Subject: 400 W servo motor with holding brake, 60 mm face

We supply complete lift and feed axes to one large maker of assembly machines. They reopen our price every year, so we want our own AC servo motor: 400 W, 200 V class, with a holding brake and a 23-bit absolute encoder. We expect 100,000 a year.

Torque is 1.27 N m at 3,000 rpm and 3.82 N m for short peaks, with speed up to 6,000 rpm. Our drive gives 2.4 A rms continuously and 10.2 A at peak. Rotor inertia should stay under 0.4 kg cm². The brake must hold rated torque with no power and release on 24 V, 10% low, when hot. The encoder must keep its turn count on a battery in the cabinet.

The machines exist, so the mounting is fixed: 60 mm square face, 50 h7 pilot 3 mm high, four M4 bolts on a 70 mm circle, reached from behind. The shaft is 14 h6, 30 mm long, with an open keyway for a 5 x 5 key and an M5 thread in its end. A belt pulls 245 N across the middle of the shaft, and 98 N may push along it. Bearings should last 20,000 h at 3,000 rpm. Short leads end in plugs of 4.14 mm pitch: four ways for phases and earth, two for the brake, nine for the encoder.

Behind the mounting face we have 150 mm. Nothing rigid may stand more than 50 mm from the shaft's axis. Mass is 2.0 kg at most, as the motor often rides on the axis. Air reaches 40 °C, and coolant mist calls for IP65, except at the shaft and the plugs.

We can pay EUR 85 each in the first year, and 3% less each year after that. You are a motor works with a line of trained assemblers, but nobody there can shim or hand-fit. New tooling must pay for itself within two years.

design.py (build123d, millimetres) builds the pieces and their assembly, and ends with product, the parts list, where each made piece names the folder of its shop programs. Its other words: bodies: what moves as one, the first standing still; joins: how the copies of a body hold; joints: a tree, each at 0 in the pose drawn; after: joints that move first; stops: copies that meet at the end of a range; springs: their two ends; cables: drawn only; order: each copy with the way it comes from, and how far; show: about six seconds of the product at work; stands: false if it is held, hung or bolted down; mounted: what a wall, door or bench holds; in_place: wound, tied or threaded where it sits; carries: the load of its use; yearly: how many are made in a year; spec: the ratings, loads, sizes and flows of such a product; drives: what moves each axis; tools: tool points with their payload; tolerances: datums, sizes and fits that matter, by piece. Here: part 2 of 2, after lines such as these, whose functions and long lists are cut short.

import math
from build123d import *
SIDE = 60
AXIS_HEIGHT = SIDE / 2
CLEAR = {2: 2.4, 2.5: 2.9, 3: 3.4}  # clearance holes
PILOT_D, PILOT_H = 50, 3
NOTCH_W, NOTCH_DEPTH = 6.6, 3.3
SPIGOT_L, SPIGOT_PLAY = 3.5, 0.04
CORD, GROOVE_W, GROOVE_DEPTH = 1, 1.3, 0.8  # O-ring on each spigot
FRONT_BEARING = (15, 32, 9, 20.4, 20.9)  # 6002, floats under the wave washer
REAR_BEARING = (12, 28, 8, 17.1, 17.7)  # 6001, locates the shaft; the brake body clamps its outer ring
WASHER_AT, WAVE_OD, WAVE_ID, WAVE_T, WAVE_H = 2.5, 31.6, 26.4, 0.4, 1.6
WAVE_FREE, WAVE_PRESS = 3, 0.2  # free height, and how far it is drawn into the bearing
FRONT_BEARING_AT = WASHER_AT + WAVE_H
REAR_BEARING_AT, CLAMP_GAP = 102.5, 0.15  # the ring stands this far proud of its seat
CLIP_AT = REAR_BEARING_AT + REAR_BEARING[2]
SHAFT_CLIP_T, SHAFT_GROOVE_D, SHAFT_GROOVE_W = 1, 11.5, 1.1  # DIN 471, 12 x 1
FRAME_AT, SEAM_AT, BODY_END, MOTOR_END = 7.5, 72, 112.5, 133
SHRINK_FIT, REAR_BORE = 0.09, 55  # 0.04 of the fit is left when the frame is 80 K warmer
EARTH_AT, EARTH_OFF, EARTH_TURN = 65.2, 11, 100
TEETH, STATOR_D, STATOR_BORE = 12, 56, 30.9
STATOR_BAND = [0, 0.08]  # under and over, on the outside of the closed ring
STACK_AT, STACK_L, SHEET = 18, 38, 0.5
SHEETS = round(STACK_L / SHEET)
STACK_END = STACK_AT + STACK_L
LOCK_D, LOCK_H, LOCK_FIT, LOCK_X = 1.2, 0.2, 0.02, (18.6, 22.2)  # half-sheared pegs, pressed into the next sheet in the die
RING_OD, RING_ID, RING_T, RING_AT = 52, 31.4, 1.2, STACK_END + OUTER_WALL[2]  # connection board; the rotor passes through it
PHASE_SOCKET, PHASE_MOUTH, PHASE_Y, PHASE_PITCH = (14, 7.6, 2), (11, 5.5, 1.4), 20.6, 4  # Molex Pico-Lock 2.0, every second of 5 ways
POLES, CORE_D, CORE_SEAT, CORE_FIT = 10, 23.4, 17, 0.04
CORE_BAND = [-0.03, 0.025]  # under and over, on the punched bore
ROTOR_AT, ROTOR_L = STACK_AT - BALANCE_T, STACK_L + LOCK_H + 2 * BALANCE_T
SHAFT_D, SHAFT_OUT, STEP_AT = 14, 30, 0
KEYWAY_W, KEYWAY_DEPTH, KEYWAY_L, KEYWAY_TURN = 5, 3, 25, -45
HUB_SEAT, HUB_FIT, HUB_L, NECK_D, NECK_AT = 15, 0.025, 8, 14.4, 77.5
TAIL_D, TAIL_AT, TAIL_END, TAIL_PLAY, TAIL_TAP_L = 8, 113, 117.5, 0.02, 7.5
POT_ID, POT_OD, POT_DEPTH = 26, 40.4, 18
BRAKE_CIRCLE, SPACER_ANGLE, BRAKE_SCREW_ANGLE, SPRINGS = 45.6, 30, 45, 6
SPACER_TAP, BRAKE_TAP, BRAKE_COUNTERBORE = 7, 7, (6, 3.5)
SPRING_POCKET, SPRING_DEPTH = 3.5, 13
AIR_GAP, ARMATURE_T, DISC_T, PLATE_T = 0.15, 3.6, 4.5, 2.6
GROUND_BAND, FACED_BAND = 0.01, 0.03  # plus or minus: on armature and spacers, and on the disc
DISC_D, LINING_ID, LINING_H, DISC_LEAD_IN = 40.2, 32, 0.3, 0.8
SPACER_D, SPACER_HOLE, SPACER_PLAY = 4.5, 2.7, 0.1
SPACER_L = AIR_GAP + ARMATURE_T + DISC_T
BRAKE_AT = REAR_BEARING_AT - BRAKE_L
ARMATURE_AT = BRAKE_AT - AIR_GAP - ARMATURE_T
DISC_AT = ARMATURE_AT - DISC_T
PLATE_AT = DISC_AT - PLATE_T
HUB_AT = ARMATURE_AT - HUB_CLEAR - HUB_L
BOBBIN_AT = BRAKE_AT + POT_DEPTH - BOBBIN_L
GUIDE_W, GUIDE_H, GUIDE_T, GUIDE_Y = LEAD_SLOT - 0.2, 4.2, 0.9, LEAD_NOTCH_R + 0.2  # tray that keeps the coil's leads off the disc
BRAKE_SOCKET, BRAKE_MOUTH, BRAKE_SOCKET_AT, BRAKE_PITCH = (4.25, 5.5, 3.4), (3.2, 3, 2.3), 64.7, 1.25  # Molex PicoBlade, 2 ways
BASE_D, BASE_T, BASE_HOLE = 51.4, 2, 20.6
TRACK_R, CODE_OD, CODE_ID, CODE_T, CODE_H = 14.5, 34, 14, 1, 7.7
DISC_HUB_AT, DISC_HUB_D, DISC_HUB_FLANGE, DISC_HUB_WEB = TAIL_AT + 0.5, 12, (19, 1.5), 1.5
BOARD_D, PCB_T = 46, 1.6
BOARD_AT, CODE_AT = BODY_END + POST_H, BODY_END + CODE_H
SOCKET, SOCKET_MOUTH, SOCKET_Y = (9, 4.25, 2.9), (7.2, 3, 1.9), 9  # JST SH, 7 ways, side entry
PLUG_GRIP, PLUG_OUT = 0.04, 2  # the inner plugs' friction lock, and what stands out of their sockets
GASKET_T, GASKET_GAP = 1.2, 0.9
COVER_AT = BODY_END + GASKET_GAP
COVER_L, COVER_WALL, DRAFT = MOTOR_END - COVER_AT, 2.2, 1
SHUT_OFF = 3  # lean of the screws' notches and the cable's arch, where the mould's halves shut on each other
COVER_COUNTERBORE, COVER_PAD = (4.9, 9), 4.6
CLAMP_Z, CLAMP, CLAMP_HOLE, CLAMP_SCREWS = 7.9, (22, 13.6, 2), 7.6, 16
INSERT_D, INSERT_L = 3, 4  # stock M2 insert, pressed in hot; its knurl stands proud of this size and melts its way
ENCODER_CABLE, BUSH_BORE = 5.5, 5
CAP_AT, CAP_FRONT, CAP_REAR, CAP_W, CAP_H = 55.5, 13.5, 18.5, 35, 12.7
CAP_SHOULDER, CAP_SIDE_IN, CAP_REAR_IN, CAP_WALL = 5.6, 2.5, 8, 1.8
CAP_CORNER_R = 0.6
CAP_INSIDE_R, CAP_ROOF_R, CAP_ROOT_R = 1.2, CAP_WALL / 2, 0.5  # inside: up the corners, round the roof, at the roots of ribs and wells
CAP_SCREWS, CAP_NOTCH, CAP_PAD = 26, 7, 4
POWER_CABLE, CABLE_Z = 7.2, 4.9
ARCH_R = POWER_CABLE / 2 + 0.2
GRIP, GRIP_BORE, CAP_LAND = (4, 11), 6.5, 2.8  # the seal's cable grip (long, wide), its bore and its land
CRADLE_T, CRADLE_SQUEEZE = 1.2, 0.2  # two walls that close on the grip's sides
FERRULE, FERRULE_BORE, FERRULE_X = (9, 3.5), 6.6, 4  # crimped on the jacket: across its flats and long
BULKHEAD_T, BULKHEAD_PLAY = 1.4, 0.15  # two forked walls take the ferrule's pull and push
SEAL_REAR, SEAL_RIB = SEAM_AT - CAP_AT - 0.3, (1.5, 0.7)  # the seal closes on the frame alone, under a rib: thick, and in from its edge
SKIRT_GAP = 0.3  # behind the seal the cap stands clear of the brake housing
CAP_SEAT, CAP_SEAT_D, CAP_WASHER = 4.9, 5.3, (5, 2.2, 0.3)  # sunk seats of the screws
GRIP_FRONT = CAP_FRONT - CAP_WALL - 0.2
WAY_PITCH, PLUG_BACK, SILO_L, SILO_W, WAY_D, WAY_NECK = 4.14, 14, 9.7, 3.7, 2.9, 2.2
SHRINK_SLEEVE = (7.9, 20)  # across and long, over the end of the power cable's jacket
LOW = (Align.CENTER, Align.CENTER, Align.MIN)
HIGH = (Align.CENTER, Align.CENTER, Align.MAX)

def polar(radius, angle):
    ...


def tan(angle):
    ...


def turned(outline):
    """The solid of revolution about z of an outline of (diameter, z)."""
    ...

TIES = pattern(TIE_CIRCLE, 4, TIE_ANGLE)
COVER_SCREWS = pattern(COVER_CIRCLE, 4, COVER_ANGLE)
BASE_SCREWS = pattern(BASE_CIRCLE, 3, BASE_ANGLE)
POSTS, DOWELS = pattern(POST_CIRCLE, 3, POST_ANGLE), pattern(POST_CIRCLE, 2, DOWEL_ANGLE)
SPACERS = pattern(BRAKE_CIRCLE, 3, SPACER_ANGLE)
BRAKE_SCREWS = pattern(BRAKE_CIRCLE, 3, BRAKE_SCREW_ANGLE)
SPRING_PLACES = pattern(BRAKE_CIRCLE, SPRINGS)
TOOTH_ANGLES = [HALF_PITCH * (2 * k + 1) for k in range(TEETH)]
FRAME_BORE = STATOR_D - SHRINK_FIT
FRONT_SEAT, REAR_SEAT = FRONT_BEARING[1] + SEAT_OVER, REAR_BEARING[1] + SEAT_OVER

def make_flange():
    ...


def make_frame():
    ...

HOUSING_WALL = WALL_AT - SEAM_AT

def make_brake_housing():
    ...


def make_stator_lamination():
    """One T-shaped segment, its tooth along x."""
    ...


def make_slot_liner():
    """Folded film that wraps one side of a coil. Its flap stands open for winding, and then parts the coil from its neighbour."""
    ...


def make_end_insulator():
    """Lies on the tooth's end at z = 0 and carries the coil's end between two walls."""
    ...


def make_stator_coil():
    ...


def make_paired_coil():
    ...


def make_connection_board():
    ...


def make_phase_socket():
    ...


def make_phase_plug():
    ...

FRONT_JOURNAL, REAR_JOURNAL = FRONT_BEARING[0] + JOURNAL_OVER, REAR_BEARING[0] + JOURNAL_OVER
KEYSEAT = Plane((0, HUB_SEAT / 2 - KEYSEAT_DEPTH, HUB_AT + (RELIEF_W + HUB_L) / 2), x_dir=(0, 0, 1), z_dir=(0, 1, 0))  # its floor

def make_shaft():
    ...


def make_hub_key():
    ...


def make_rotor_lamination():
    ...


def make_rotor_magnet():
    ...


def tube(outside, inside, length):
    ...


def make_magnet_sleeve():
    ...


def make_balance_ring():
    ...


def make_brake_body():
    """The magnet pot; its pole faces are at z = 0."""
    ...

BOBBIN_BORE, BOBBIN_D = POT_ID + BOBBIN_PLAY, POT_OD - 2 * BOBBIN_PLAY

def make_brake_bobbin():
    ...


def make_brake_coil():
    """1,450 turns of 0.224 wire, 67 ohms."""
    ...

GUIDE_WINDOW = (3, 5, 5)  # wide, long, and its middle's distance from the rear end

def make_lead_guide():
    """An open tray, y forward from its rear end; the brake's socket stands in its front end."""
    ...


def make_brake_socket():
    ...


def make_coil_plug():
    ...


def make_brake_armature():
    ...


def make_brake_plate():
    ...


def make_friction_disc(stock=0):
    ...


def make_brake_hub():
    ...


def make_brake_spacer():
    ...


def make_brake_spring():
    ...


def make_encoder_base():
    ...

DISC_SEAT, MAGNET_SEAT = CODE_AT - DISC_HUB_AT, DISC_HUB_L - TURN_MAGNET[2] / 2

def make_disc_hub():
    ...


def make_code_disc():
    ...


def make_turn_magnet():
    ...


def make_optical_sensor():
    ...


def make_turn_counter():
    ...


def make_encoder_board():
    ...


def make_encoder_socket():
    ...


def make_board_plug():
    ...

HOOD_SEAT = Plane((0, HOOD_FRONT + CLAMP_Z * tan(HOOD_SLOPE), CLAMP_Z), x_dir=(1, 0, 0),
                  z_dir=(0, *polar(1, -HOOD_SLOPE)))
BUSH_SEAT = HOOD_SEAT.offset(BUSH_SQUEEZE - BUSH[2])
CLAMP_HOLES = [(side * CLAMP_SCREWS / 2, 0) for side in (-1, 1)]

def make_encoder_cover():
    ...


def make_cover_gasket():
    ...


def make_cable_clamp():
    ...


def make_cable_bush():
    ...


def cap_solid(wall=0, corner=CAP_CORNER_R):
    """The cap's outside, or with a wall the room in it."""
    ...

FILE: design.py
def cap_notches(wall=0):
    """The two open wells that the screws stand in, or with a wall the plastic round them."""
    with BuildPart() as notches:
        with BuildSketch(Plane.XY.offset(CAP_SHOULDER - wall)), GridLocations(0, CAP_SCREWS + 6, 1, 2):
            SlotCenterToCenter(6, CAP_NOTCH - 0.2 + 2 * wall, rotation=90)
        extrude(amount=CAP_H, taper=-DRAFT)
    return notches.part


CRADLE_X = FERRULE_X - FERRULE[1] / 2 - BULKHEAD_PLAY - BULKHEAD_T


def cap_arch(reach):
    """The arch that the cable leaves by, from the cradle to that far before the cap."""
    touch = Vector(0, CABLE_Z) + polar(ARCH_R, SHUT_OFF)
    foot = touch.X + (touch.Y - GASKET_GAP) * tan(SHUT_OFF)
    with BuildPart() as arch:
        with BuildSketch(Plane.YZ.offset(CAP_FRONT + reach)):
            with BuildLine():
                Polyline((-touch.X, touch.Y), (-foot, GASKET_GAP), (foot, GASKET_GAP), touch)
                ThreePointArc(touch, (0, CABLE_Z + ARCH_R), (-touch.X, touch.Y))
            make_face()
        extrude(amount=CRADLE_X - 1 - CAP_FRONT - reach)
    return arch.part


def cap_ribs():
    """The cradle of grip and ferrule, its two bulkheads, and the rib over the seal."""
    with BuildPart() as ribs:
        with BuildSketch(Plane.XY.offset(GASKET_GAP)):
            with Locations((CRADLE_X, 0)), GridLocations(0, GRIP[1] - 2 * CRADLE_SQUEEZE + CRADLE_T, 1, 2):
                Rectangle(CAP_FRONT - CRADLE_X, CRADLE_T, align=(Align.MIN, Align.CENTER))
            with Locations((FERRULE_X, 0)), GridLocations(FERRULE[1] + 2 * BULKHEAD_PLAY + BULKHEAD_T, 0, 2, 1):
                Rectangle(BULKHEAD_T, GRIP[1])
            with Locations((SEAL_RIB[1] - SEAL_REAR, 0)):
                Rectangle(SEAL_RIB[0], CAP_W, align=(Align.MIN, Align.CENTER))
        extrude(amount=CAP_H, taper=-0.6)
    return ribs.part


def cap_room():
    wells, ribs = cap_notches(CAP_WALL), cap_ribs()
    with BuildPart() as room:
        add(cap_solid(CAP_WALL, CAP_INSIDE_R))
        hollow = fillet(room.faces().sort_by(Axis.Z)[-1].edges(), CAP_ROOF_R)
        add([wells, ribs], mode=Mode.SUBTRACT)
        roots = new_edges(hollow, wells, ribs, combined=room.part)
        fillet(roots.filter_by(lambda edge: edge.center().Z > GASKET_GAP + 0.1), CAP_ROOT_R)
        with BuildSketch(Plane.XY.offset(GASKET_GAP)):  # screw bosses
            with GridLocations(0, CAP_SCREWS + 4, 1, 2):
                SlotCenterToCenter(4, CAP_PAD + 1.6, rotation=90)
        extrude(amount=CAP_SHOULDER - GASKET_GAP - 1, taper=-DRAFT, mode=Mode.SUBTRACT)
        with Locations((FERRULE_X, 0, CABLE_Z + FERRULE[0] / 2 + 0.1)), GridLocations(0, 3.6, 1, 2):  # two ribs keep the ferrule from turning
            Box(FERRULE[1] + 1, CRADLE_T, CAP_WALL, align=LOW, mode=Mode.SUBTRACT)
        add(cap_arch(1))
    return room.part


def make_power_cap():
    with BuildPart() as cap:
        add(cap_solid())
        fillet(cap.edges().group_by(Axis.Z)[-1], 0.5)
        add(cap_notches(), mode=Mode.SUBTRACT)
        add(cap_room(), mode=Mode.SUBTRACT)
        with BuildSketch(Plane.XY.offset(GASKET_GAP)), Locations((-CAP_REAR, 0)):  # skirt behind the seal
            RectangleRounded(CAP_WALL, CAP_W, CAP_CORNER_R, align=(Align.MIN, Align.CENTER))
        extrude(amount=SKIRT_GAP - GASKET_GAP, taper=DRAFT)
        with GridLocations(0, CAP_SCREWS, 1, 2):  # pads that limit the seal's squeeze
            Cylinder(CAP_PAD / 2, GASKET_GAP, align=LOW)
            Cone(CLEAR[2] / 2 - 0.05, CLEAR[2] / 2 + 0.05, CAP_SHOULDER, align=LOW, mode=Mode.SUBTRACT)
        with Locations((0, 0, CAP_SEAT)), GridLocations(0, CAP_SCREWS, 1, 2):
            Cylinder(CAP_SEAT_D / 2, CAP_SHOULDER - CAP_SEAT, align=LOW, mode=Mode.SUBTRACT)
    return cap.part


def make_cap_seal():
    """A flat frame under the cap, with a block that grips the cable."""
    front, wide = CAP_FRONT - 0.2, CAP_W - 0.4
    with BuildPart() as seal:
        with BuildSketch():
            with Locations(((front - SEAL_REAR) / 2, 0)):
                RectangleRounded(front + SEAL_REAR, wide, 0.6)
                RectangleRounded(front + SEAL_REAR - 2 * CAP_LAND, wide - 2 * CAP_LAND, 1, mode=Mode.SUBTRACT)
            with GridLocations(0, CAP_SCREWS, 1, 2):
                Circle(CAP_PAD / 2 + 1.6)
                Circle(CAP_PAD / 2 + 0.1, mode=Mode.SUBTRACT)
        extrude(amount=GASKET_T)
        with BuildSketch(), Locations((GRIP_FRONT, 0)):
            Rectangle(*GRIP, align=(Align.MAX, Align.CENTER))
        extrude(amount=CAP_H - CAP_WALL + 0.3, taper=0.5)
        fillet(seal.edges().group_by(Axis.Z)[-1], CAP_ROOF_R)
        with BuildSketch(Plane.YZ.offset(GRIP_FRONT)), Locations((0, CABLE_Z)):
            Circle(GRIP_BORE / 2)
        extrude(amount=-GRIP[0], mode=Mode.SUBTRACT)
    return seal.part


# ---------------------------------------------------------------- bought parts

SOCKET_HEAD = {2.5: (4.5, 2), 3: (5.5, 2.5)}  # head, key
PAN_HEAD = {2: (4, 1.6), 2.2: (4.2, 1.8), 3: (5.6, 2.4)}  # across, high
LUG_T, LOCK_WASHER = 0.6, (6, 3.2, 0.4)


def socket_screw(size, length):
    head, key = SOCKET_HEAD[size]
    with BuildPart() as screw:
        Cylinder(head / 2, size, align=LOW)
        Cylinder(size / 2, length, align=HIGH)
        ends = screw.edges().filter_by(GeomType.CIRCLE).sort_by(Axis.Z)
        chamfer([ends[0], ends[-1]], size / 10)
        with BuildSketch(Plane.XY.offset(size)):
            RegularPolygon(key / 2, 6, major_radius=False)
        extrude(amount=-0.55 * size, mode=Mode.SUBTRACT)
    return screw.part


def pan_screw(size, length, tapping=False):
    head, high = PAN_HEAD[size]
    point = (0.4, 0.8 * size) if tapping else (0.8 * size, size / 10)
    with BuildPart() as screw:
        add(turned([(0, -length), (point[0], -length), (size, point[1] - length), (size, 0), (head, 0), (head, high), (0, high)]))
        fillet(screw.edges().filter_by(GeomType.CIRCLE).sort_by(Axis.Z)[-1], high / 2)
        with BuildSketch(Plane.XY.offset(high)):
            Rectangle(0.55 * head, 0.13 * head)
            Rectangle(0.13 * head, 0.55 * head)
        extrude(amount=-0.6 * high, mode=Mode.SUBTRACT)
    return screw.part


def make_flange_screw():
    return socket_screw(3, 10)


def make_housing_screw():
    return socket_screw(3, 45)


def make_brake_screw():
    return socket_screw(3, 12)


def make_plate_screw():
    return socket_screw(2.5, 16)


def make_hub_screw():
    return socket_screw(3, 8)


def make_base_screw():
    return socket_screw(2.5, 6)


def make_cover_screw():
    return socket_screw(2.5, 16)


def make_board_screw():
    return pan_screw(2.2, 6.5, tapping=True)


def make_clamp_screw():
    return pan_screw(2, 6)


def make_clamp_insert():
    with BuildPart() as insert:
        Cylinder(INSERT_D / 2, INSERT_L, align=HIGH)
        Hole(1)  # M2
    return insert.part


def make_cable_ferrule():
    """A brass sleeve, as crimped to a hexagon on the jacket."""
    with BuildPart() as ferrule:
        with BuildSketch(Plane.YZ):
            RegularPolygon(FERRULE[0] / 2, 6, major_radius=False)
            Circle(FERRULE_BORE / 2, mode=Mode.SUBTRACT)
        extrude(amount=FERRULE[1] / 2, both=True)
    return ferrule.part


def make_cap_screw():
    return pan_screw(2, 8)


def make_cap_washer():
    return tube(*CAP_WASHER)


def make_earth_screw():
    return pan_screw(3, 5)


def make_earth_washer():
    with BuildPart() as washer:
        add(tube(*LOCK_WASHER))
        with PolarLocations(LOCK_WASHER[0] / 2, 9):
            Box(1.4, 0.5, LOCK_WASHER[2], align=LOW, mode=Mode.SUBTRACT)
    return washer.part


def make_earth_lug():
    with BuildPart() as lug:
        with BuildSketch():
            Circle(2.8)
            Rectangle(8, 3, align=(Align.MIN, Align.CENTER))
            Circle(1.6, mode=Mode.SUBTRACT)
        extrude(amount=LUG_T)
        with BuildSketch(Plane.YZ.offset(4.5)), Locations((0, 1.6)):
            Circle(1.5)
            Circle(0.9, mode=Mode.SUBTRACT)
        extrude(amount=3.5)
    return lug.part


def ball_track(bearing, play=0):
    """The ring that the balls sweep."""
    bore, outside, width = bearing[:3]
    with BuildPart() as track, Locations((0, 0, width / 2)):
        Torus((bore + outside) / 4, 0.28 * (outside - bore) / 2 + play)
    return track.part


def inner_ring(bearing):
    with BuildPart() as ring:
        add(tube(bearing[3], bearing[0], bearing[2]))
        add(ball_track(bearing, 0.01), mode=Mode.SUBTRACT)
    return ring.part


def outer_ring(bearing):
    """The outer ring with its balls and its two seals, which lie 0.3 below the faces."""
    _, outside, width, _, inside = bearing
    race = outside - 4
    with BuildPart() as ring:
        add(turned([(race, 0), (outside, 0), (outside, width), (race, width), (race, width - 0.3),
                    (inside, width - 0.3), (inside, 0.3), (race, 0.3)]))
        add(ball_track(bearing))
    return ring.part


def make_front_bearing_inner():
    return inner_ring(FRONT_BEARING)


def make_front_bearing_outer():
    return outer_ring(FRONT_BEARING)


def make_rear_bearing_inner():
    return inner_ring(REAR_BEARING)


def make_rear_bearing_outer():
    return outer_ring(REAR_BEARING)


def make_wave_washer():
    wave = (WAVE_H + WAVE_PRESS - WAVE_T) / 2
    rims = [Edge.make_spline([(*polar(d / 2, a), wave + wave * math.cos(math.radians(3 * a))) for a in range(0, 360, 10)], periodic=True)
            for d in (WAVE_ID, WAVE_OD)]
    with BuildPart() as washer:
        extrude(Face.make_surface_from_curves(*rims), amount=WAVE_T, dir=(0, 0, 1))
    return washer.part


def make_shaft_circlip():
    inner, back, lug, hole, wide, gap = SHAFT_GROOVE_D / 2, 1.8, 3.3, 1.7, 3.4, 3.3
    across = (gap + wide) / 2
    down = math.sqrt((inner + lug - hole) ** 2 - across**2)
    with BuildPart() as ring:
        with BuildSketch() as flat:
            with Locations((0, 0.2 * back)):
                Circle(inner + 0.8 * back)
            with Locations((-across, -0.6 * inner), (across, -0.6 * inner)):
                Rectangle(wide, inner + lug, align=(Align.CENTER, Align.MAX))
            Circle(inner + lug, mode=Mode.INTERSECT)
            Circle(inner, mode=Mode.SUBTRACT)
            Rectangle(gap, inner + 2 * lug, align=(Align.CENTER, Align.MAX), mode=Mode.SUBTRACT)
            fillet(flat.vertices(), 0.15 * back)
            with Locations((-across, -down), (across, -down)):
                Circle(hole / 2, mode=Mode.SUBTRACT)
        extrude(amount=SHAFT_CLIP_T)
    return ring.part


def o_ring(bore):
    """As stretched into the groove of the spigot for that bore."""
    with BuildPart() as ring:
        Torus(bore / 2 - GROOVE_DEPTH + CORD / 2, CORD / 2)
    return ring.part


def make_front_o_ring():
    return o_ring(FRAME_BORE)


def make_rear_o_ring():
    return o_ring(REAR_BORE)


def plug_size(ways):
    return ways * WAY_PITCH + 1.4


def plug(columns, rows):
    """Wires enter at z = 0; the silos point along z, and the latch is on the +x side."""
    ways, wide = GridLocations(WAY_PITCH, WAY_PITCH, columns, rows), plug_size(columns)
    with BuildPart() as housing:
        with BuildSketch():
            RectangleRounded(wide, plug_size(rows), 0.5)
        extrude(amount=PLUG_BACK)
        with BuildSketch(Plane.XY.offset(PLUG_BACK)) as silos:
            with ways:
                Rectangle(SILO_W, SILO_W)
            chamfer([face.vertices().sort_by(Axis((0, 0, 0), (1, 1, 0)))[-1] for face in silos.faces()], 0.7)  # keying
        extrude(amount=SILO_L)
        with ways:
            add(turned([(0, 0), (WAY_D, 0), (WAY_D, PLUG_BACK - 3), (WAY_NECK, PLUG_BACK - 3), (WAY_NECK, PLUG_BACK - 1),
                        (WAY_D, PLUG_BACK - 1), (WAY_D, PLUG_BACK + SILO_L), (0, PLUG_BACK + SILO_L)]), mode=Mode.SUBTRACT)
        with BuildSketch(Plane.XZ), Locations((wide / 2, 0)):  # rocking latch
            Polygon((-0.1, 9), (2, 9), (2.6, 3), (3.8, 3), (3.6, 18.5), (2.2, 18.5), (2.2, 10.5), (-0.1, 10.5), align=None)
        extrude(amount=1.4, both=True)
        with BuildSketch(Plane.XZ) as hook, Locations((wide / 2, 0)):  # its rounded head
            Polygon((0.9, 18), (3.9, 18), (3.9, 21.5), (1.5, 21.5), align=None)
            fillet(hook.vertices().group_by(Axis.Y)[-1], 1.1)
        extrude(amount=2.1, both=True)
        with Locations((wide / 2, 0, 0)), GridLocations(0, plug_size(rows) - 1.8, 1, 2):  # ribs on the latch's side
            Box(1.2, 0.7, PLUG_BACK - 6, align=LOW)
    return housing.part


def make_power_plug():
    return plug(2, 2)


def make_brake_plug():
    return plug(2, 1)


def make_encoder_plug():
    return plug(3, 3)


def make_plug_pin():
    """Crimp barrel, stop, lance and pin; the stop and the lance lie on either side of the way's neck."""
    stop, lance = PLUG_BACK - 3, PLUG_BACK - 1
    return turned([(0, 4), (2.7, 4), (2.7, stop), (WAY_NECK - 0.1, stop), (WAY_NECK - 0.1, lance), (2.8, lance),
                   (1.5, lance + 2.5), (1.5, lance + 8.5), (0.6, lance + 9.3), (0, lance + 9.3)])


# ---------------------------------------------------------------- places

MOTOR = Location(Plane((0, 0, AXIS_HEIGHT), x_dir=(0, -1, 0), z_dir=(-1, 0, 0)))


def at(station, xy=(0, 0), turn=0, flip=False):
    """A place at that station, turned about the shaft; a flipped piece points its z forward."""
    return MOTOR * Rot(0, 0, turn) * Pos(*xy, station) * Rot(180 * flip, 0, 0)


def spot(station, x=0, y=0):
    return [-station, -x, AXIS_HEIGHT + y]


CAP = Location((-CAP_AT, 0, SIDE))
HOOD = at(COVER_AT) * Location(HOOD_SEAT)
EARTH = Location((-EARTH_AT, -EARTH_OFF, SIDE), (0, 0, EARTH_TURN))
GUIDE = at(BRAKE_AT + POT_DEPTH) * Location(Plane((0, GUIDE_Y, 0), x_dir=(1, 0, 0), z_dir=(0, 1, 0)))
BRAKE_SOCKET_Y = GUIDE_Y + GUIDE_T + BRAKE_SOCKET[1] / 2
# The mouth of each inner socket: station and height
PHASE_INLET = RING_AT + RING_T + PHASE_SOCKET[2] / 2, PHASE_Y + PHASE_SOCKET[1] / 2
BRAKE_INLET = BRAKE_SOCKET_AT + BRAKE_SOCKET[2] / 2, BRAKE_SOCKET_Y + BRAKE_SOCKET[1] / 2


def on_floor(x, y, heading, rows):
    """A plug that lies on the floor with its silos toward the heading."""
    way = polar(1, heading)
    return Location(Plane((x, y, plug_size(rows) / 2), x_dir=(-way[1], way[0], 0), z_dir=(*way, 0)))


ENCODER_PLUG, POWER_PLUG, BRAKE_PLUG = on_floor(-114, 54, 118, 3), on_floor(-146, 56, 150, 2), on_floor(-150, 43, 175, 1)


def way_places(place, columns, rows, empty=()):
    ways = GridLocations(WAY_PITCH, WAY_PITCH, columns, rows).locations
    return [place * way for number, way in enumerate(ways, 1) if number not in empty]


PIN_PLACES = way_places(POWER_PLUG, 2, 2) + way_places(BRAKE_PLUG, 2, 1) + way_places(ENCODER_PLUG, 3, 3, empty=(6, 9))

if __name__ == "__main__":
    stator_sheet, rotor_sheet = make_stator_lamination(), make_rotor_lamination()
    liner, insulator, magnet = make_slot_liner(), make_end_insulator(), make_rotor_magnet()
    coil, paired_coil = make_stator_coil(), make_paired_coil()
    spring, spacer, pin = make_brake_spring(), make_brake_spacer(), make_plug_pin()
    middle = STACK_AT + STACK_L / 2
    assembly = Compound(children=[
        at(0) * make_flange(),  # Flange-1
        at(FRAME_AT) * make_frame(),  # Frame-1
        at(SEAM_AT) * make_brake_housing(),  # Brake housing-1
        *[at(NOTCH_DEPTH, xy, flip=True) * make_flange_screw() for xy in TIES],  # Flange screw
        *[at(BODY_END, xy) * make_housing_screw() for xy in TIES],  # Housing screw
        at(FRAME_AT + SPIGOT_L / 2) * make_front_o_ring(),  # Front O-ring-1
        at(SEAM_AT - SPIGOT_L / 2) * make_rear_o_ring(),  # Rear O-ring-1
        *[at(STACK_AT + k * SHEET, turn=a) * stator_sheet for a in TOOTH_ANGLES for k in range(SHEETS)],  # Stator lamination
        *[at(middle, turn=a, flip=flip) * liner for a in TOOTH_ANGLES for flip in (False, True)],  # Slot liner
        *[at(end, turn=a, flip=end == STACK_AT) * insulator for a in TOOTH_ANGLES for end in (STACK_AT, STACK_END)],  # End insulator
        *[at(middle, turn=a) * coil for a in TOOTH_ANGLES[::2]],  # Stator coil
        *[at(middle, turn=a) * paired_coil for a in TOOTH_ANGLES[1::2]],  # Paired coil
        at(RING_AT) * make_connection_board(),  # Connection board-1
        at(RING_AT + RING_T, (0, PHASE_Y)) * make_phase_socket(),  # Phase socket-1
        at(PHASE_INLET[0], (0, PHASE_INLET[1])) * make_phase_plug(),  # Phase plug-1
        at(0, turn=KEYWAY_TURN) * make_shaft(),  # Shaft-1
        *[at(STACK_AT + k * SHEET) * rotor_sheet for k in range(SHEETS)],  # Rotor lamination
        *[at(STACK_AT + LOCK_H / 2, turn=360 * k / POLES) * magnet for k in range(POLES)],  # Rotor magnet
        *[at(station) * make_balance_ring() for station in (ROTOR_AT, STACK_END + LOCK_H)],  # Balance ring
        at(ROTOR_AT) * make_magnet_sleeve(),  # Magnet sleeve-1
        at(WASHER_AT) * make_wave_washer(),  # Wave washer-1
        at(FRONT_BEARING_AT) * make_front_bearing_inner(),  # Front bearing inner-1
        at(FRONT_BEARING_AT) * make_front_bearing_outer(),  # Front bearing outer-1
        at(REAR_BEARING_AT) * make_rear_bearing_inner(),  # Rear bearing inner-1
        at(REAR_BEARING_AT) * make_rear_bearing_outer(),  # Rear bearing outer-1
        at(CLIP_AT) * make_shaft_circlip(),  # Shaft circlip-1
        at(0, turn=KEYWAY_TURN) * Location(KEYSEAT) * make_hub_key(),  # Hub key-1
        at(HUB_AT, turn=KEYWAY_TURN + 45) * make_brake_hub(),  # Brake hub-1
        at(BRAKE_AT) * make_brake_body(),  # Brake body-1
        at(BOBBIN_AT) * make_brake_bobbin(),  # Brake bobbin-1
        at(BOBBIN_AT) * make_brake_coil(),  # Brake coil-1
        GUIDE * make_lead_guide(),  # Lead guide-1
        at(BRAKE_SOCKET_AT, (0, BRAKE_SOCKET_Y)) * make_brake_socket(),  # Brake socket-1
        at(BRAKE_INLET[0], (0, BRAKE_INLET[1])) * make_coil_plug(),  # Coil plug-1
        *[at(BRAKE_AT - AIR_GAP, xy) * spring for xy in SPRING_PLACES],  # Brake spring
        *[at(DISC_AT, xy) * spacer for xy in SPACERS],  # Brake spacer
        at(ARMATURE_AT) * make_brake_armature(),  # Brake armature-1
        at(DISC_AT, turn=KEYWAY_TURN + 45) * make_friction_disc(),  # Friction disc-1
        at(PLATE_AT) * make_brake_plate(),  # Brake plate-1
        *[at(PLATE_AT, xy, flip=True) * make_plate_screw() for xy in SPACERS],  # Plate screw
        *[at(BODY_END - BRAKE_COUNTERBORE[1], xy) * make_brake_screw() for xy in BRAKE_SCREWS],  # Brake screw
        at(BODY_END) * make_encoder_base(),  # Encoder base-1
        *[at(BODY_END + BASE_T, xy) * make_base_screw() for xy in BASE_SCREWS],  # Base screw
        at(DISC_HUB_AT) * make_disc_hub(),  # Disc hub-1
        at(CODE_AT) * make_code_disc(),  # Code disc-1
        at(DISC_HUB_AT + MAGNET_SEAT) * make_turn_magnet(),  # Turn magnet-1
        at(TAIL_END + DISC_HUB_WEB) * make_hub_screw(),  # Hub screw-1
        at(BOARD_AT) * make_encoder_board(),  # Encoder board-1
        at(BOARD_AT, (TRACK_R, 0), flip=True) * make_optical_sensor(),  # Optical sensor-1
        at(BOARD_AT, flip=True) * make_turn_counter(),  # Turn counter-1
        at(BOARD_AT + PCB_T, (0, SOCKET_Y)) * make_encoder_socket(),  # Encoder socket-1
        at(BOARD_AT + PCB_T + SOCKET[2] / 2, (0, SOCKET_Y + SOCKET[1] / 2)) * make_board_plug(),  # Board plug-1
        *[at(BOARD_AT + PCB_T, xy) * make_board_screw() for xy in POSTS],  # Board screw
        at((BODY_END + COVER_AT - GASKET_T) / 2) * make_cover_gasket(),  # Cover gasket-1
        at(COVER_AT) * make_encoder_cover(),  # Encoder cover-1
        *[at(MOTOR_END - COVER_COUNTERBORE[1], xy) * make_cover_screw() for xy in COVER_SCREWS],  # Cover screw
        at(COVER_AT) * Location(BUSH_SEAT) * make_cable_bush(),  # Cable bush-1
        HOOD * make_cable_clamp(),  # Cable clamp-1
        *[HOOD * Pos(*xy) * make_clamp_insert() for xy in CLAMP_HOLES],  # Clamp insert
        *[HOOD * Pos(*xy, CLAMP[2]) * make_clamp_screw() for xy in CLAMP_HOLES],  # Clamp screw
        EARTH * make_earth_lug(),  # Earth lug-1
        EARTH * Pos(0, 0, LUG_T) * make_earth_washer(),  # Earth washer-1
        EARTH * Pos(0, 0, LUG_T + LOCK_WASHER[2]) * make_earth_screw(),  # Earth screw-1
        CAP * make_cap_seal(),  # Cap seal-1
        CAP * Pos(FERRULE_X, 0, CABLE_Z) * make_cable_ferrule(),  # Cable ferrule-1
        CAP * make_power_cap(),  # Power cap-1
        *[CAP * Pos(0, side * CAP_SCREWS / 2, CAP_SEAT) * make_cap_washer() for side in (-1, 1)],  # Cap washer
        *[CAP * Pos(0, side * CAP_SCREWS / 2, CAP_SEAT + CAP_WASHER[2]) * make_cap_screw() for side in (-1, 1)],  # Cap screw
        POWER_PLUG * make_power_plug(),  # Power plug-1
        BRAKE_PLUG * make_brake_plug(),  # Brake plug-1
        ENCODER_PLUG * make_encoder_plug(),  # Encoder plug-1
        *[place * pin for place in PIN_PLACES],  # Plug pin
    ])


# ---------------------------------------------------------------- product

REARWARD, FORWARD, UP, DOWN = [-1, 0, 0], [1, 0, 0], [0, 0, 1], [0, 0, -1]
HOOD_NORMAL = list(Plane(HOOD).z_dir)


def copies(name, count, first=1):
    return [f"{name}-{k}" for k in range(first, first + count)]


def made(name, material, finish, **more):
    return {name: {"folder": name.lower().replace(" ", "_"), "material": material, "finish": finish, **more}}


def bought(name, sold_as, finish, **more):
    return {name: {"bought": sold_as, "finish": finish, **more}}


def put(names, way, travel):
    return {"put": [names] if isinstance(names, str) else names, "from": way, "travel": travel}


def fit(d, z, size):
    """The band of the round face of that diameter at z."""
    return {"at": [d / 2, 0, z], "size": size}


def thickness(across, size, band):
    """The band of a thickness, shared by its two faces; both are met on the circle of that diameter."""
    return {"features": [{"at": [0, -across / 2, z], "place": band / 2} for z in (0, size)]}


def outward(angle):
    x, y = polar(1, angle)
    return [0, -x, y]


def stacked(sheets):
    """The die does this: each blank is pushed onto the one before, and the stack leaves the press as one part."""
    return [{"put": sheets[:1]}, *[put(sheet, REARWARD, 2) for sheet in sheets[1:]]]


def interlocked(sheets):
    return [[a, b, "press"] for a, b in zip(sheets, sheets[1:])]


STACKS = [copies("Stator lamination", SHEETS, k * SHEETS + 1) for k in range(TEETH)]
LINERS = [copies("Slot liner", 2, 2 * k + 1) for k in range(TEETH)]
INSULATORS = [copies("End insulator", 2, 2 * k + 1) for k in range(TEETH)]
COILS = [coil for pair in zip(copies("Stator coil", TEETH // 2), copies("Paired coil", TEETH // 2)) for coil in pair]
CORE, MAGNETS = copies("Rotor lamination", SHEETS), copies("Rotor magnet", POLES)
BALANCE_RINGS = copies("Balance ring", 2)
PINS = {"Power plug-1": (POWER_PLUG, copies("Plug pin", 4)), "Brake plug-1": (BRAKE_PLUG, copies("Plug pin", 2, 5)),
        "Encoder plug-1": (ENCODER_PLUG, copies("Plug pin", 7, 7))}


def segment_steps(k):
    angle = TOOTH_ANGLES[k]
    return [*stacked(STACKS[k]), put(LINERS[k][0], outward(angle + 90), 8), put(LINERS[k][1], outward(angle - 90), 8),
            put(INSULATORS[k][0], FORWARD, 5), put(INSULATORS[k][1], REARWARD, 5), {"put": [COILS[k]], "in_place": "wound"}]


def segment_joins(k):
    stack, (front, rear) = STACKS[k], INSULATORS[k]
    return [*interlocked(stack), [front, stack[0], "glue"], [rear, stack[-1], "glue"], *[[liner, COILS[k], "glue"] for liner in LINERS[k]],  # varnish dip
            [COILS[k], front, "tie"], [COILS[k], rear, "tie"], [COILS[k], "Connection board-1", "solder"]]


def cable(d, colour, *points):
    """Through (place, direction) pairs, all on the fixed body."""
    return {"d": d, "finish": colour, "through": [["stator", list(place), list(way)] for place, way in points]}


def to_pin(k):
    plane = Plane(PIN_PLACES[k])
    return (plane.origin - plane.z_dir * 1, plane.z_dir), (plane.origin + plane.z_dir * 4, plane.z_dir)


JACKET_IN, JACKET_OUT = Vector(-CAP_AT + 0.5, 0, SIDE + CABLE_Z), Vector(-120, 39, SHRINK_SLEEVE[0] / 2)
JACKET_END = ((JACKET_OUT + Vector(SHRINK_SLEEVE[1], -0.5, 1.5), (-1, 0, -0.05)), (JACKET_OUT, REARWARD))
SHEATH_IN, SHEATH_OUT = (HOOD * Pos(0, 0, -5)).position, Vector(-88, 46, ENCODER_CABLE / 2)
POWER_CORE, BRAKE_CORE = 1.5, 1.1  # across the insulation
RED, WHITE, BLACK, EARTH_GREEN, YELLOW = "red plastic", "white plastic", "black plastic", "#7fb52a plastic", "yellow plastic"
POWER_CORES = [(RED, -1.9, -0.3), (WHITE, -0.5, -1.8), (BLACK, 1.3, -1.4), (EARTH_GREEN, 1.9, 0.5), (YELLOW, 0.3, 2), (YELLOW, -1.1, 1.7)]
# Battery +, battery -, screen, the data pair, +5 V, 0 V
SIGNAL_CORES = [RED, "#f09ab0 plastic", EARTH_GREEN, "#7ec4ee plastic", "#8a4fb0 plastic", WHITE, BLACK]


def core_start(k):
    return JACKET_IN + Vector(0, *POWER_CORES[k][1:]), REARWARD


def phase_lead(k):
    station, height = PHASE_INLET
    return cable(POWER_CORE, POWER_CORES[k][0], core_start(k), (spot(station, (1 - k) * PHASE_PITCH, height + PLUG_OUT), DOWN))


def earth_lead():
    """Twice as long as the phases, in a loop round the window, so that it is the last to be strained."""
    loop = [((-4, 7, 4.5), (-0.5, 0.87, 0)), ((-8.2, 11.5, 3.6), (-1, 0, -0.15)), ((-12.3, 5.5, 2.2), (0, -1, -0.1))]
    return cable(POWER_CORE, EARTH_GREEN, core_start(3), *[(CAP.position + place, way) for place, way in loop],
                 ((EARTH * Pos(8, 0, 1.6)).position, -Plane(EARTH).x_dir))


def brake_lead(k, side):
    station, height = BRAKE_INLET
    return cable(BRAKE_CORE, YELLOW, core_start(k), (spot(station, side * BRAKE_PITCH / 2, height + PLUG_OUT), DOWN))


def coil_lead(side):
    """Soldered to the socket's pin and to an end of the brake coil, and potted in the lead guide."""
    x, level, window = side * BRAKE_PITCH / 2, GUIDE_Y + GUIDE_T + 0.8, BRAKE_AT + POT_DEPTH - GUIDE_WINDOW[2]
    return cable(BRAKE_CORE, YELLOW, (spot(BRAKE_SOCKET_AT + BRAKE_SOCKET[2], x, level), REARWARD), (spot(window - 3.5, x, level), REARWARD),
                 (spot(window + 1.5, x, BOBBIN_D / 2 - 0.2), (-1, 0, -1.4)))


def signal_lead(k):
    across = 3 - k  # way 1 of the socket lies at +x
    end = spot(BOARD_AT + PCB_T + SOCKET[2] / 2, across, SOCKET_Y + SOCKET[1] / 2 + PLUG_OUT)
    start = (HOOD * Pos(0.6 * across, 0.8 * (-1) ** k, -5)).position
    return cable(0.8, SIGNAL_CORES[k], (start, [-v for v in HOOD_NORMAL]), (end, DOWN))


COIL_WIRE = "enamelled copper winding wire 0.475 mm, class 180, 6 m wound as a motor stator coil of 60 turns, 0.58 ohm"
FRONT_BEARING_TYPE, REAR_BEARING_TYPE = "BEARING 6002 2RS C3", "BEARING 6001 2RS C3"

product = {
    "name": "AC servo motor 400 W with brake, 60 mm flange",
    "yearly": 100000,
    "pieces": {
        **made("Flange", "aluminium A380", "aluminium"),

        **made("Frame", "aluminium 6063-T6", "aluminium"),
        **made("Brake housing", "aluminium 6063-T6", "aluminium"),
        **made("Stator lamination", "electrical steel M400-50A", "grey steel"),
        **made("Slot liner", "PET", "white plastic"),  # oriented polyester insulating film of class F
        **made("End insulator", "PBT-GF30 V0", "#e8e2cf plastic"),
        **made("Connection board", "FR4", "green"),
        **made("Shaft", "steel C45", "bright steel"),
        **made("Rotor lamination", "electrical steel M400-50A", "grey steel"),
        **made("Balance ring", "aluminium 5052-H32", "aluminium"),
        **made("Magnet sleeve", "stainless steel 304", "stainless steel"),
        **made("Brake hub", "sintered steel", "grey steel"),
        **made("Brake body", "cold-heading steel C10C", "grey steel"),
        **made("Brake bobbin", "PBT-GF30 V0", "#e8e2cf plastic"),
        **made("Lead guide", "PBT-GF30 V0", "#e8e2cf plastic"),
        **made("Brake spring", "spring steel", "spring steel"),
        **made("Brake spacer", "cold-heading steel C10C", "bright steel"),
        **made("Brake armature", "steel DC01", "grey steel"),
        **made("Brake plate", "steel DC01", "grey steel"),
        **made("Friction disc", "bakelite", "#5a4630 plastic"),  # solid phenolic friction compound, friction 0.35 or more on steel
        **made("Encoder base", "PPS-GF40", "black plastic"),
        **made("Disc hub", "aluminium 6061-T6", "aluminium"),
        **made("Encoder board", "FR4", "green"),
        **made("Cover gasket", "silicone", "#e4dfbc plastic"),
        **made("Encoder cover", "PBT-GF30 V0", "black plastic"),
        **made("Cable bush", "rubber NBR", "black rubber"),
        **made("Cable clamp", "PBT-GF30 V0", "black plastic"),
        **made("Cap seal", "rubber NBR", "#d8d5c8 plastic"),
        **made("Power cap", "PBT-GF30 V0", "black plastic"),
        # The maker buys the wire and winds both kinds of coil; each is drawn as one pack
        **bought("Stator coil", COIL_WIRE, "copper", material="copper", grams=9.6),
        **bought("Paired coil", COIL_WIRE + ", ends on the left", "copper", material="copper", grams=9.6),
        **bought("Brake coil", "enamelled copper winding wire 0.224 mm, 154 m wound as a solenoid coil, 24 V 0.36 A", "copper", material="copper", grams=54),
        **bought("Rotor magnet", "motor rotor arc magnet N45SH, R14.75 x 3 x 38, 32 degrees", "nickel", material="neodymium magnet", grams=6.3),
        # Both bearings have two rubber lip seals, and C3 clearance for their k5 journals; balls and seals are drawn with the outer ring
        **bought("Front bearing inner", FRONT_BEARING_TYPE, "bright steel"), **bought("Front bearing outer", FRONT_BEARING_TYPE, "blackened steel"),
        **bought("Rear bearing inner", REAR_BEARING_TYPE, "bright steel"), **bought("Rear bearing outer", REAR_BEARING_TYPE, "blackened steel"),
        **bought("Wave washer", f"wave spring washer for a 32 bearing, 31.6 x 26.4 x 0.4, free height {WAVE_FREE}, 50 N at {WAVE_H}", "bright steel",
                 material="spring steel", grams=0.74, flexible=True),
        **bought("Hub key", "parallel key DIN6885 A 3 x 3 x 6, steel C45", "bright steel", material="steel C45", grams=0.37),
        **bought("Shaft circlip", "shaft circlip DIN 471 12 x 1, groove 11.5 x 1.1", "blackened spring steel", material="spring steel", grams=0.5),
        **bought("Front O-ring", "ORING 54x1", "black rubber"), **bought("Rear O-ring", "ORING 53x1", "black rubber"),
        **bought("Code disc", "glass encoder code disc 34 x 14 x 1, reflective, 512 lines and an absolute track", "chrome", material="glass", grams=1.9),
        **bought("Optical sensor", "reflective absolute encoder chip of the iC-PZ kind with its own lamp and a 14-bit interpolator, opto QFN-32 5 x 5, 5 V 50 mA",
                 "black plastic", material="epoxy", grams=0.07),
        **bought("Turn counter", "battery-backed Hall turn counter chip of the iC-PV kind, QFN 3 x 3, for fields from 25 mT", "black plastic",
                 material="epoxy", grams=0.02),
        **bought("Turn magnet", "ring magnet 12 x 6 x 2, magnetised across, neodymium", "nickel", material="neodymium magnet", grams=1.27),
        **bought("Encoder socket", "board socket JST SM07B-SRSS-TB, 7 ways, 1 A", "#e8e2cf plastic", material="PA6", grams=0.15),
        **bought("Board plug", "keyed plug JST SHR-07V-S with crimp contacts, 1 A", "white plastic", material="PBT", grams=0.1),
        # Phase socket and plug lie on the winding, and are ordered for its heat
        **bought("Phase socket", "board socket of the Molex Pico-Lock 2.0 kind, 5 ways, 250 V 6.5 A, for 125 C", "black plastic", material="PA6-GF30", grams=0.3),
        **bought("Phase plug", "keyed plug of the Molex Pico-Lock 2.0 kind, 5 ways with three crimp contacts, 250 V 6.5 A, for 125 C", "black plastic",
                 material="PA6-GF30", grams=0.2),
        **bought("Brake socket", "socket Molex PicoBlade 53048-0210, 2 ways, 1 A", "#e8e2cf plastic", material="PA6", grams=0.07),
        **bought("Coil plug", "keyed plug Molex PicoBlade 51021-0200 with crimp contacts, 1 A", "white plastic", material="PBT", grams=0.04),
        **bought("Cable ferrule", "brass crimp sleeve for a 7.2 cable, crimped to a hexagon of 9", "brass", material="brass", grams=0.9),
        **bought("Earth lug", "bare crimp ring terminal 0.5 mm2, M3", "tin", material="copper, tinned", grams=0.3),
        **bought("Earth washer", "serrated lock washer DIN 6798 A 3.2", "zinc steel", material="spring steel", grams=0.05),
        **bought("Power plug", "plug housing Mini-Universal MATE-N-LOK 172167-1, 4 ways, 600 V 9 A", "#f1eee2 plastic", material="PA6", grams=1.5),
        **bought("Brake plug", "plug housing Mini-Universal MATE-N-LOK 172165-1, 2 ways", "#f1eee2 plastic", material="PA6", grams=0.9),
        **bought("Encoder plug", "plug housing Mini-Universal MATE-N-LOK 172169-1, 9 ways", "#f1eee2 plastic", material="PA6", grams=2.9),
        **bought("Plug pin", "crimp pin contact Mini-Universal MATE-N-LOK with spring lance", "tin", material="brass", grams=0.2),
        **bought("Clamp insert", "INSERT M2x4", "brass"),
        # All socket screws and the cap and clamp screws carry a thread-locking patch
        **bought("Flange screw", "ISO4762 M3x10", "blackened steel"), **bought("Housing screw", "ISO4762 M3x45", "blackened steel"),
        **bought("Brake screw", "ISO4762 M3x12", "blackened steel"), **bought("Plate screw", "ISO4762 M2.5x16", "blackened steel"),
        **bought("Hub screw", "ISO4762 M3x8", "stainless steel"), **bought("Base screw", "ISO4762 M2.5x6", "blackened steel"),
        **bought("Cover screw", "ISO4762 M2.5x16", "blackened steel"), **bought("Board screw", "TAPPING 2.2x6.5", "zinc steel"),
        **bought("Clamp screw", "ISO7045 M2x6", "blackened steel"), **bought("Cap screw", "ISO7045 M2x8", "blackened steel"),
        **bought("Cap washer", "ISO7089 M2", "blackened steel"), **bought("Earth screw", "ISO7045 M3x5", "zinc steel"),
    },
    "tolerances": {
        # The machine's coupling and register meet these: shaft 14 h6, pilot 50 h7
        # The bearing seats are drawn at the middle of 32 H7 and 28 H7
        "Flange": {"features": [fit(PILOT_D, -PILOT_H / 2, "h7"), fit(FRONT_SEAT, FRONT_BEARING_AT + FRONT_BEARING[2] / 2, "JS7")]},
        "Brake housing": {"features": [fit(REAR_SEAT, HOUSING_WALL + REAR_BEARING[2] / 2, "JS7")]},
        # Bearings, rotor core, brake hub and stator are tight at both ends of their bands, cold and hot
        "Shaft": {"features": [fit(SHAFT_D, -SHAFT_OUT / 2, "h6"), fit(FRONT_JOURNAL, FRONT_BEARING_AT, "js5"), fit(CORE_SEAT + CORE_FIT, STACK_END, "js6"),
                               fit(HUB_SEAT + HUB_FIT, HUB_AT + HUB_L / 2, "js5"), fit(REAR_JOURNAL, REAR_BEARING_AT + REAR_BEARING[2] / 2, "js5")]},
        "Rotor lamination": {"features": [fit(CORE_SEAT, SHEET / 2, CORE_BAND)]},
        "Brake hub": {"features": [fit(HUB_SEAT, HUB_L / 2, "H6")]},
        "Stator lamination": {"features": [fit(STATOR_D, SHEET / 2, STATOR_BAND)]},
        # These three set the brake's air gap, between 0.1 and 0.2
        "Brake spacer": thickness((SPACER_D + SPACER_HOLE) / 2, SPACER_L, GROUND_BAND),
        "Brake armature": thickness(LINING_ID, ARMATURE_T, GROUND_BAND),
        "Friction disc": thickness((DISC_D + LINING_ID) / 2, DISC_T, FACED_BAND),
    },
    "bodies": {
        "stator": ["Frame-1"],
        # The friction disc turns with the hub's square, but floats along it when the brake is open
        "rotor": ["Shaft-1", *CORE, *MAGNETS, *BALANCE_RINGS, "Magnet sleeve-1", "Front bearing inner-1", "Rear bearing inner-1", "Shaft circlip-1",
                  "Hub key-1", "Brake hub-1", "Friction disc-1", "Disc hub-1", "Code disc-1", "Turn magnet-1", "Hub screw-1"],
        "armature": ["Brake armature-1"],
    },
    "joins": [
        *[join for k in range(TEETH) for join in segment_joins(k)],
        *[[stack[-1], "Frame-1", "press"] for stack in STACKS[::2]],
        *interlocked(CORE), *[[part, "Shaft-1", "press"] for part in CORE + BALANCE_RINGS],
        # The magnets are also bonded to the whole length of the core, whose ribs carry their torque
        *[[magnet, ring, "glue"] for magnet in MAGNETS for ring in BALANCE_RINGS],
        *[[part, "Magnet sleeve-1", "glue"] for part in MAGNETS + BALANCE_RINGS],
        *[[name, "Shaft-1", "press"] for name in ("Front bearing inner-1", "Rear bearing inner-1", "Brake hub-1")],
        ["Shaft circlip-1", "Shaft-1", "snap"],
        ["Brake coil-1", "Brake bobbin-1", "tie"], ["Brake bobbin-1", "Brake body-1", "glue"],
        ["Lead guide-1", "Brake body-1", "glue"], ["Brake socket-1", "Lead guide-1", "glue"], ["Coil plug-1", "Brake socket-1", "press"],
        ["Phase socket-1", "Connection board-1", "solder"], ["Phase plug-1", "Phase socket-1", "press"],
        ["Code disc-1", "Disc hub-1", "glue"], ["Turn magnet-1", "Disc hub-1", "glue"],
        ["Optical sensor-1", "Encoder board-1", "solder"], ["Turn counter-1", "Encoder board-1", "solder"], ["Encoder socket-1", "Encoder board-1", "solder"], ["Board plug-1", "Encoder socket-1", "press"],
        *[[insert, "Encoder cover-1", "press"] for insert in copies("Clamp insert", 2)],
        *[[pin, housing, "snap"] for housing, (_, pins) in PINS.items() for pin in pins],
    ],
    "joints": [
        {"name": "brake", "type": "slide", "on": "stator", "moves": "armature", "at": spot(ARMATURE_AT), "axis": REARWARD, "range": [0, AIR_GAP]},
        {"name": "shaft", "type": "hinge", "on": "stator", "moves": "rotor", "at": spot(0), "axis": FORWARD, "after": {"brake": AIR_GAP}},
    ],
    "stops": [{"joint": "brake", "at": 0, "between": ["Brake armature-1", "Friction disc-1"]},
              {"joint": "brake", "at": AIR_GAP, "between": ["Brake armature-1", "Brake body-1"]}],
    "springs": [{"copy": name, "from": ["stator", spot(BRAKE_AT + SPRING_DEPTH, *xy)], "to": ["armature", spot(BRAKE_AT - AIR_GAP, *xy)]}
                for name, xy in zip(copies("Brake spring", SPRINGS), SPRING_PLACES)],
    # The brake coil moves the armature from stop to stop: it is switched, and no axis of the controller.
    # Rated torque holds to 3,000 rpm; from about 5,200 rpm the drive weakens the field
    "drives": [
        {"joint": "shaft", "by": ["Stator coil-1", "Rotor magnet-1"], "rated": 1.27, "peak": 3.82, "speed": 36000, "brake": True},
    ],
    "tools": [{"on": "Shaft-1", "at": spot(-SHAFT_OUT / 2), "payload_kg": 25}],
    # Supply rails; the servo drive with its fuses and overload trip, the stop circuit, the brake supply and the battery are in the machine's cabinet:
    #   U, V, W   drive's inverter, 200 V class, 2.4 A rms, 10.2 A peak: power plug 1 to 3, 0.5 mm2 in ETFE, phase plug, connection board, 4 coils a phase in star
    #   earth     power plug 4, 0.5 mm2, lug, lock washer and screw on a bare spot of the frame
    #   24 V      brake supply through the stop circuit's contact, 0.36 A, with a varistor across it: brake plug, two yellow leads, coil plug, brake coil
    #   5 V       drive's encoder port, 0.1 A: encoder plug, board socket, encoder board with optical sensor and RS-485 pair
    #   3.6 V     backup battery, 0.1 mA: encoder plug, board socket, turn counter
    "cables": [
        cable(POWER_CABLE, "black rubber", (JACKET_IN, FORWARD), ((-43, 0, SIDE + CABLE_Z), FORWARD), ((-27.5, 5, 67.5), (0.77, 0.57, 0.28)),
              ((-16.5, 43.5, 68), (-0.2, 0.88, -0.42)), ((-27.5, 65.5, 47.5), (-0.45, 0.52, -0.72)), ((-44.5, 68, 23.5), (-0.64, -0.25, -0.73)),
              ((-69.5, 49, 11), (-0.79, -0.6, -0.14)), *JACKET_END),
        cable(SHRINK_SLEEVE[0], "black rubber", *JACKET_END),
        *[phase_lead(k) for k in range(3)], earth_lead(), brake_lead(4, -1), brake_lead(5, 1), coil_lead(-1), coil_lead(1),
        *[cable(POWER_CORE if k < 4 else BRAKE_CORE, colour, (JACKET_OUT + Vector(0, y, z), REARWARD), *to_pin(k))
          for k, (colour, y, z) in enumerate(POWER_CORES)],
        cable(ENCODER_CABLE, "black rubber", (SHEATH_IN, HOOD_NORMAL), (HOOD.position, HOOD_NORMAL), ((-101, 0, 80), (0.96, 0.22, 0.16)),
              ((-71.5, 32.5, 70.5), (0.62, 0.74, -0.26)), ((-43.5, 69.5, 50.5), (0.51, 0.63, -0.58)), ((-29.5, 79, 19.5), (0.05, -0.34, -0.94)),
              ((-36.5, 61.5, 3.5), (-0.55, -0.82, -0.16)), ((-68, 48.5, 3.5), (-1, -0.17, -0.05)), (SHEATH_OUT, REARWARD)),
        *[signal_lead(k) for k in range(7)],
        *[cable(0.8, colour, (SHEATH_OUT + Vector(0, *polar(1.5, 51 * k)), REARWARD), *to_pin(6 + k)) for k, colour in enumerate(SIGNAL_CORES)],
    ],
    "order": [
        *[{"group": f"segment {k + 1}", "steps": segment_steps(k)} for k in range(TEETH)],
        {"group": "star board", "steps": [{"put": ["Connection board-1"]}, put("Phase socket-1", REARWARD, 4)]},
        # The ring is closed on a mandrel that sizes its bore, and stays on it until the frame has cooled
        {"group": "wound stator", "steps": [{"put": ["@segment 1"]}, *[put(f"@segment {k + 1}", REARWARD, 65) for k in range(1, TEETH)],
                                            put("@star board", REARWARD, 6)]},
        {"group": "rotor core", "steps": stacked(CORE)},
        {"group": "rotor", "steps": [
            {"put": ["Shaft-1"]}, put(BALANCE_RINGS[0], REARWARD, 103), put("@rotor core", REARWARD, 101),
            *[put(magnet, outward(360 * k / POLES), 6) for k, magnet in enumerate(MAGNETS)], put(BALANCE_RINGS[1], REARWARD, 63),
            put("Magnet sleeve-1", REARWARD, 103), put("Hub key-1", outward(90 + KEYWAY_TURN), 5), put("Brake hub-1", REARWARD, 51)]},
        {"group": "front end", "steps": [{"put": ["Flange-1"]}, put("Front O-ring-1", REARWARD, 8), put("Wave washer-1", REARWARD, 14),
                                         put(["Front bearing inner-1", "Front bearing outer-1"], REARWARD, 12)]},
        {"group": "brake winding", "steps": [{"put": ["Brake bobbin-1"]}, {"put": ["Brake coil-1"], "in_place": "wound"}]},
        # The brake is screwed shut round a square mandrel, which leaves its disc centred and clocked
        {"group": "brake", "steps": [
            {"put": ["Brake body-1"]}, put("@brake winding", FORWARD, 20), put(copies("Brake spring", SPRINGS), FORWARD, 16),
            put("Brake armature-1", FORWARD, 10), put(copies("Brake spacer", 3), FORWARD, 12), put("Friction disc-1", FORWARD, 10),
            put("Brake plate-1", FORWARD, 10), put(copies("Plate screw", 3), FORWARD, 18), put("Lead guide-1", UP, 8), put("Brake socket-1", UP, 8)]},
        {"group": "sealed housing", "steps": [{"put": ["Brake housing-1"]}, put("Rear O-ring-1", FORWARD, 6)]},
        # Hub and disc meet in the open, before the housing covers them
        {"group": "rear end", "steps": [
            {"put": ["@rotor"]}, put("@brake", REARWARD, 55), put(["Rear bearing inner-1", "Rear bearing outer-1"], REARWARD, 18),
            put("Shaft circlip-1", REARWARD, 10), put("@sealed housing", REARWARD, 52), put(copies("Brake screw", 3), REARWARD, 20)]},
        # The disc is centred on the hub's bore by its track while the glue is wet; what is left is measured on the motor and stored in the chip
        {"group": "code wheel", "steps": [{"put": ["Disc hub-1"]}, put("Code disc-1", REARWARD, 4), put("Turn magnet-1", REARWARD, 4)]},
        {"group": "reader", "steps": [{"put": ["Encoder board-1"]}, put("Optical sensor-1", FORWARD, 4), put("Turn counter-1", FORWARD, 4), put("Encoder socket-1", REARWARD, 5)]},
        {"group": "cover", "steps": [{"put": ["Encoder cover-1"]}, put(copies("Clamp insert", 2), HOOD_NORMAL, 6)]},
        {"put": ["Frame-1"]}, put("@wound stator", FORWARD, 65), put("@front end", FORWARD, 15), put(copies("Flange screw", 4), FORWARD, 15),
        # A sleeve on the output end leads the rotor through the front bearing, clear of the teeth. The press holds the shaft's tail,
        # and backs the bearing's inner ring through the flange
        put("@rear end", REARWARD, 105), put(copies("Housing screw", 4), REARWARD, 48),
        put("Encoder base-1", REARWARD, 10), put(copies("Base screw", 3), REARWARD, 16), put("@code wheel", REARWARD, 14), put("Hub screw-1", REARWARD, 15),
        put("@reader", REARWARD, 8), put(copies("Board screw", 3), REARWARD, 10), put("Board plug-1", UP, 15),
        put("Cover gasket-1", REARWARD, 20), put("@cover", REARWARD, 22), put(copies("Cover screw", 4), REARWARD, 28),
        put("Cable bush-1", HOOD_NORMAL, 8), put("Cable clamp-1", HOOD_NORMAL, 8), put(copies("Clamp screw", 2), HOOD_NORMAL, 10),
        # The power cable comes complete, with its seal, ferrule, lug and both inner plugs
        put("Cap seal-1", UP, 8), put("Cable ferrule-1", UP, 12), put("Phase plug-1", UP, 14), put("Coil plug-1", UP, 10),
        put("Earth lug-1", UP, 6), put("Earth washer-1", UP, 6), put("Earth screw-1", UP, 10), put("Power cap-1", UP, 16),
        put(copies("Cap washer", 2), UP, 10), put(copies("Cap screw", 2), UP, 20),
        *[step for housing, (place, pins) in PINS.items() for step in (put(housing, UP, 20), put(pins, list(-Plane(place).z_dir), 24))],
    ],
    "show": [{"move": {"brake": AIR_GAP}, "seconds": 0.4}, {"move": {"shaft": 1080}, "seconds": 2.2}, {"move": {"shaft": 900}, "seconds": 0.8},
             {"move": {"shaft": 0}, "seconds": 2.2}, {"move": {"brake": 0}, "seconds": 0.4}],
    "carries": [{"on": ["Shaft-1"], "newtons": 245}],
    "stands": False, "mounted": ["Flange-1"],
    "spec": {
        "grams": 1700, "volts": 200, "watts": 400, "ip": 65,  # 200 V is the inverter's class; IP65 but for the shaft's passage and the plugs
        "mates": [["Flange-1", "PCD 70"], ["Shaft-1", "M5"]],
        "loads": [{"on": "Shaft-1", "newtons": 245, "way": DOWN, "at": spot(-SHAFT_OUT / 2)},
                  {"on": "Shaft-1", "newtons": 98, "way": REARWARD, "at": spot(-SHAFT_OUT)}, {"joint": "shaft", "newton_metres": 3.82}],
    },
}
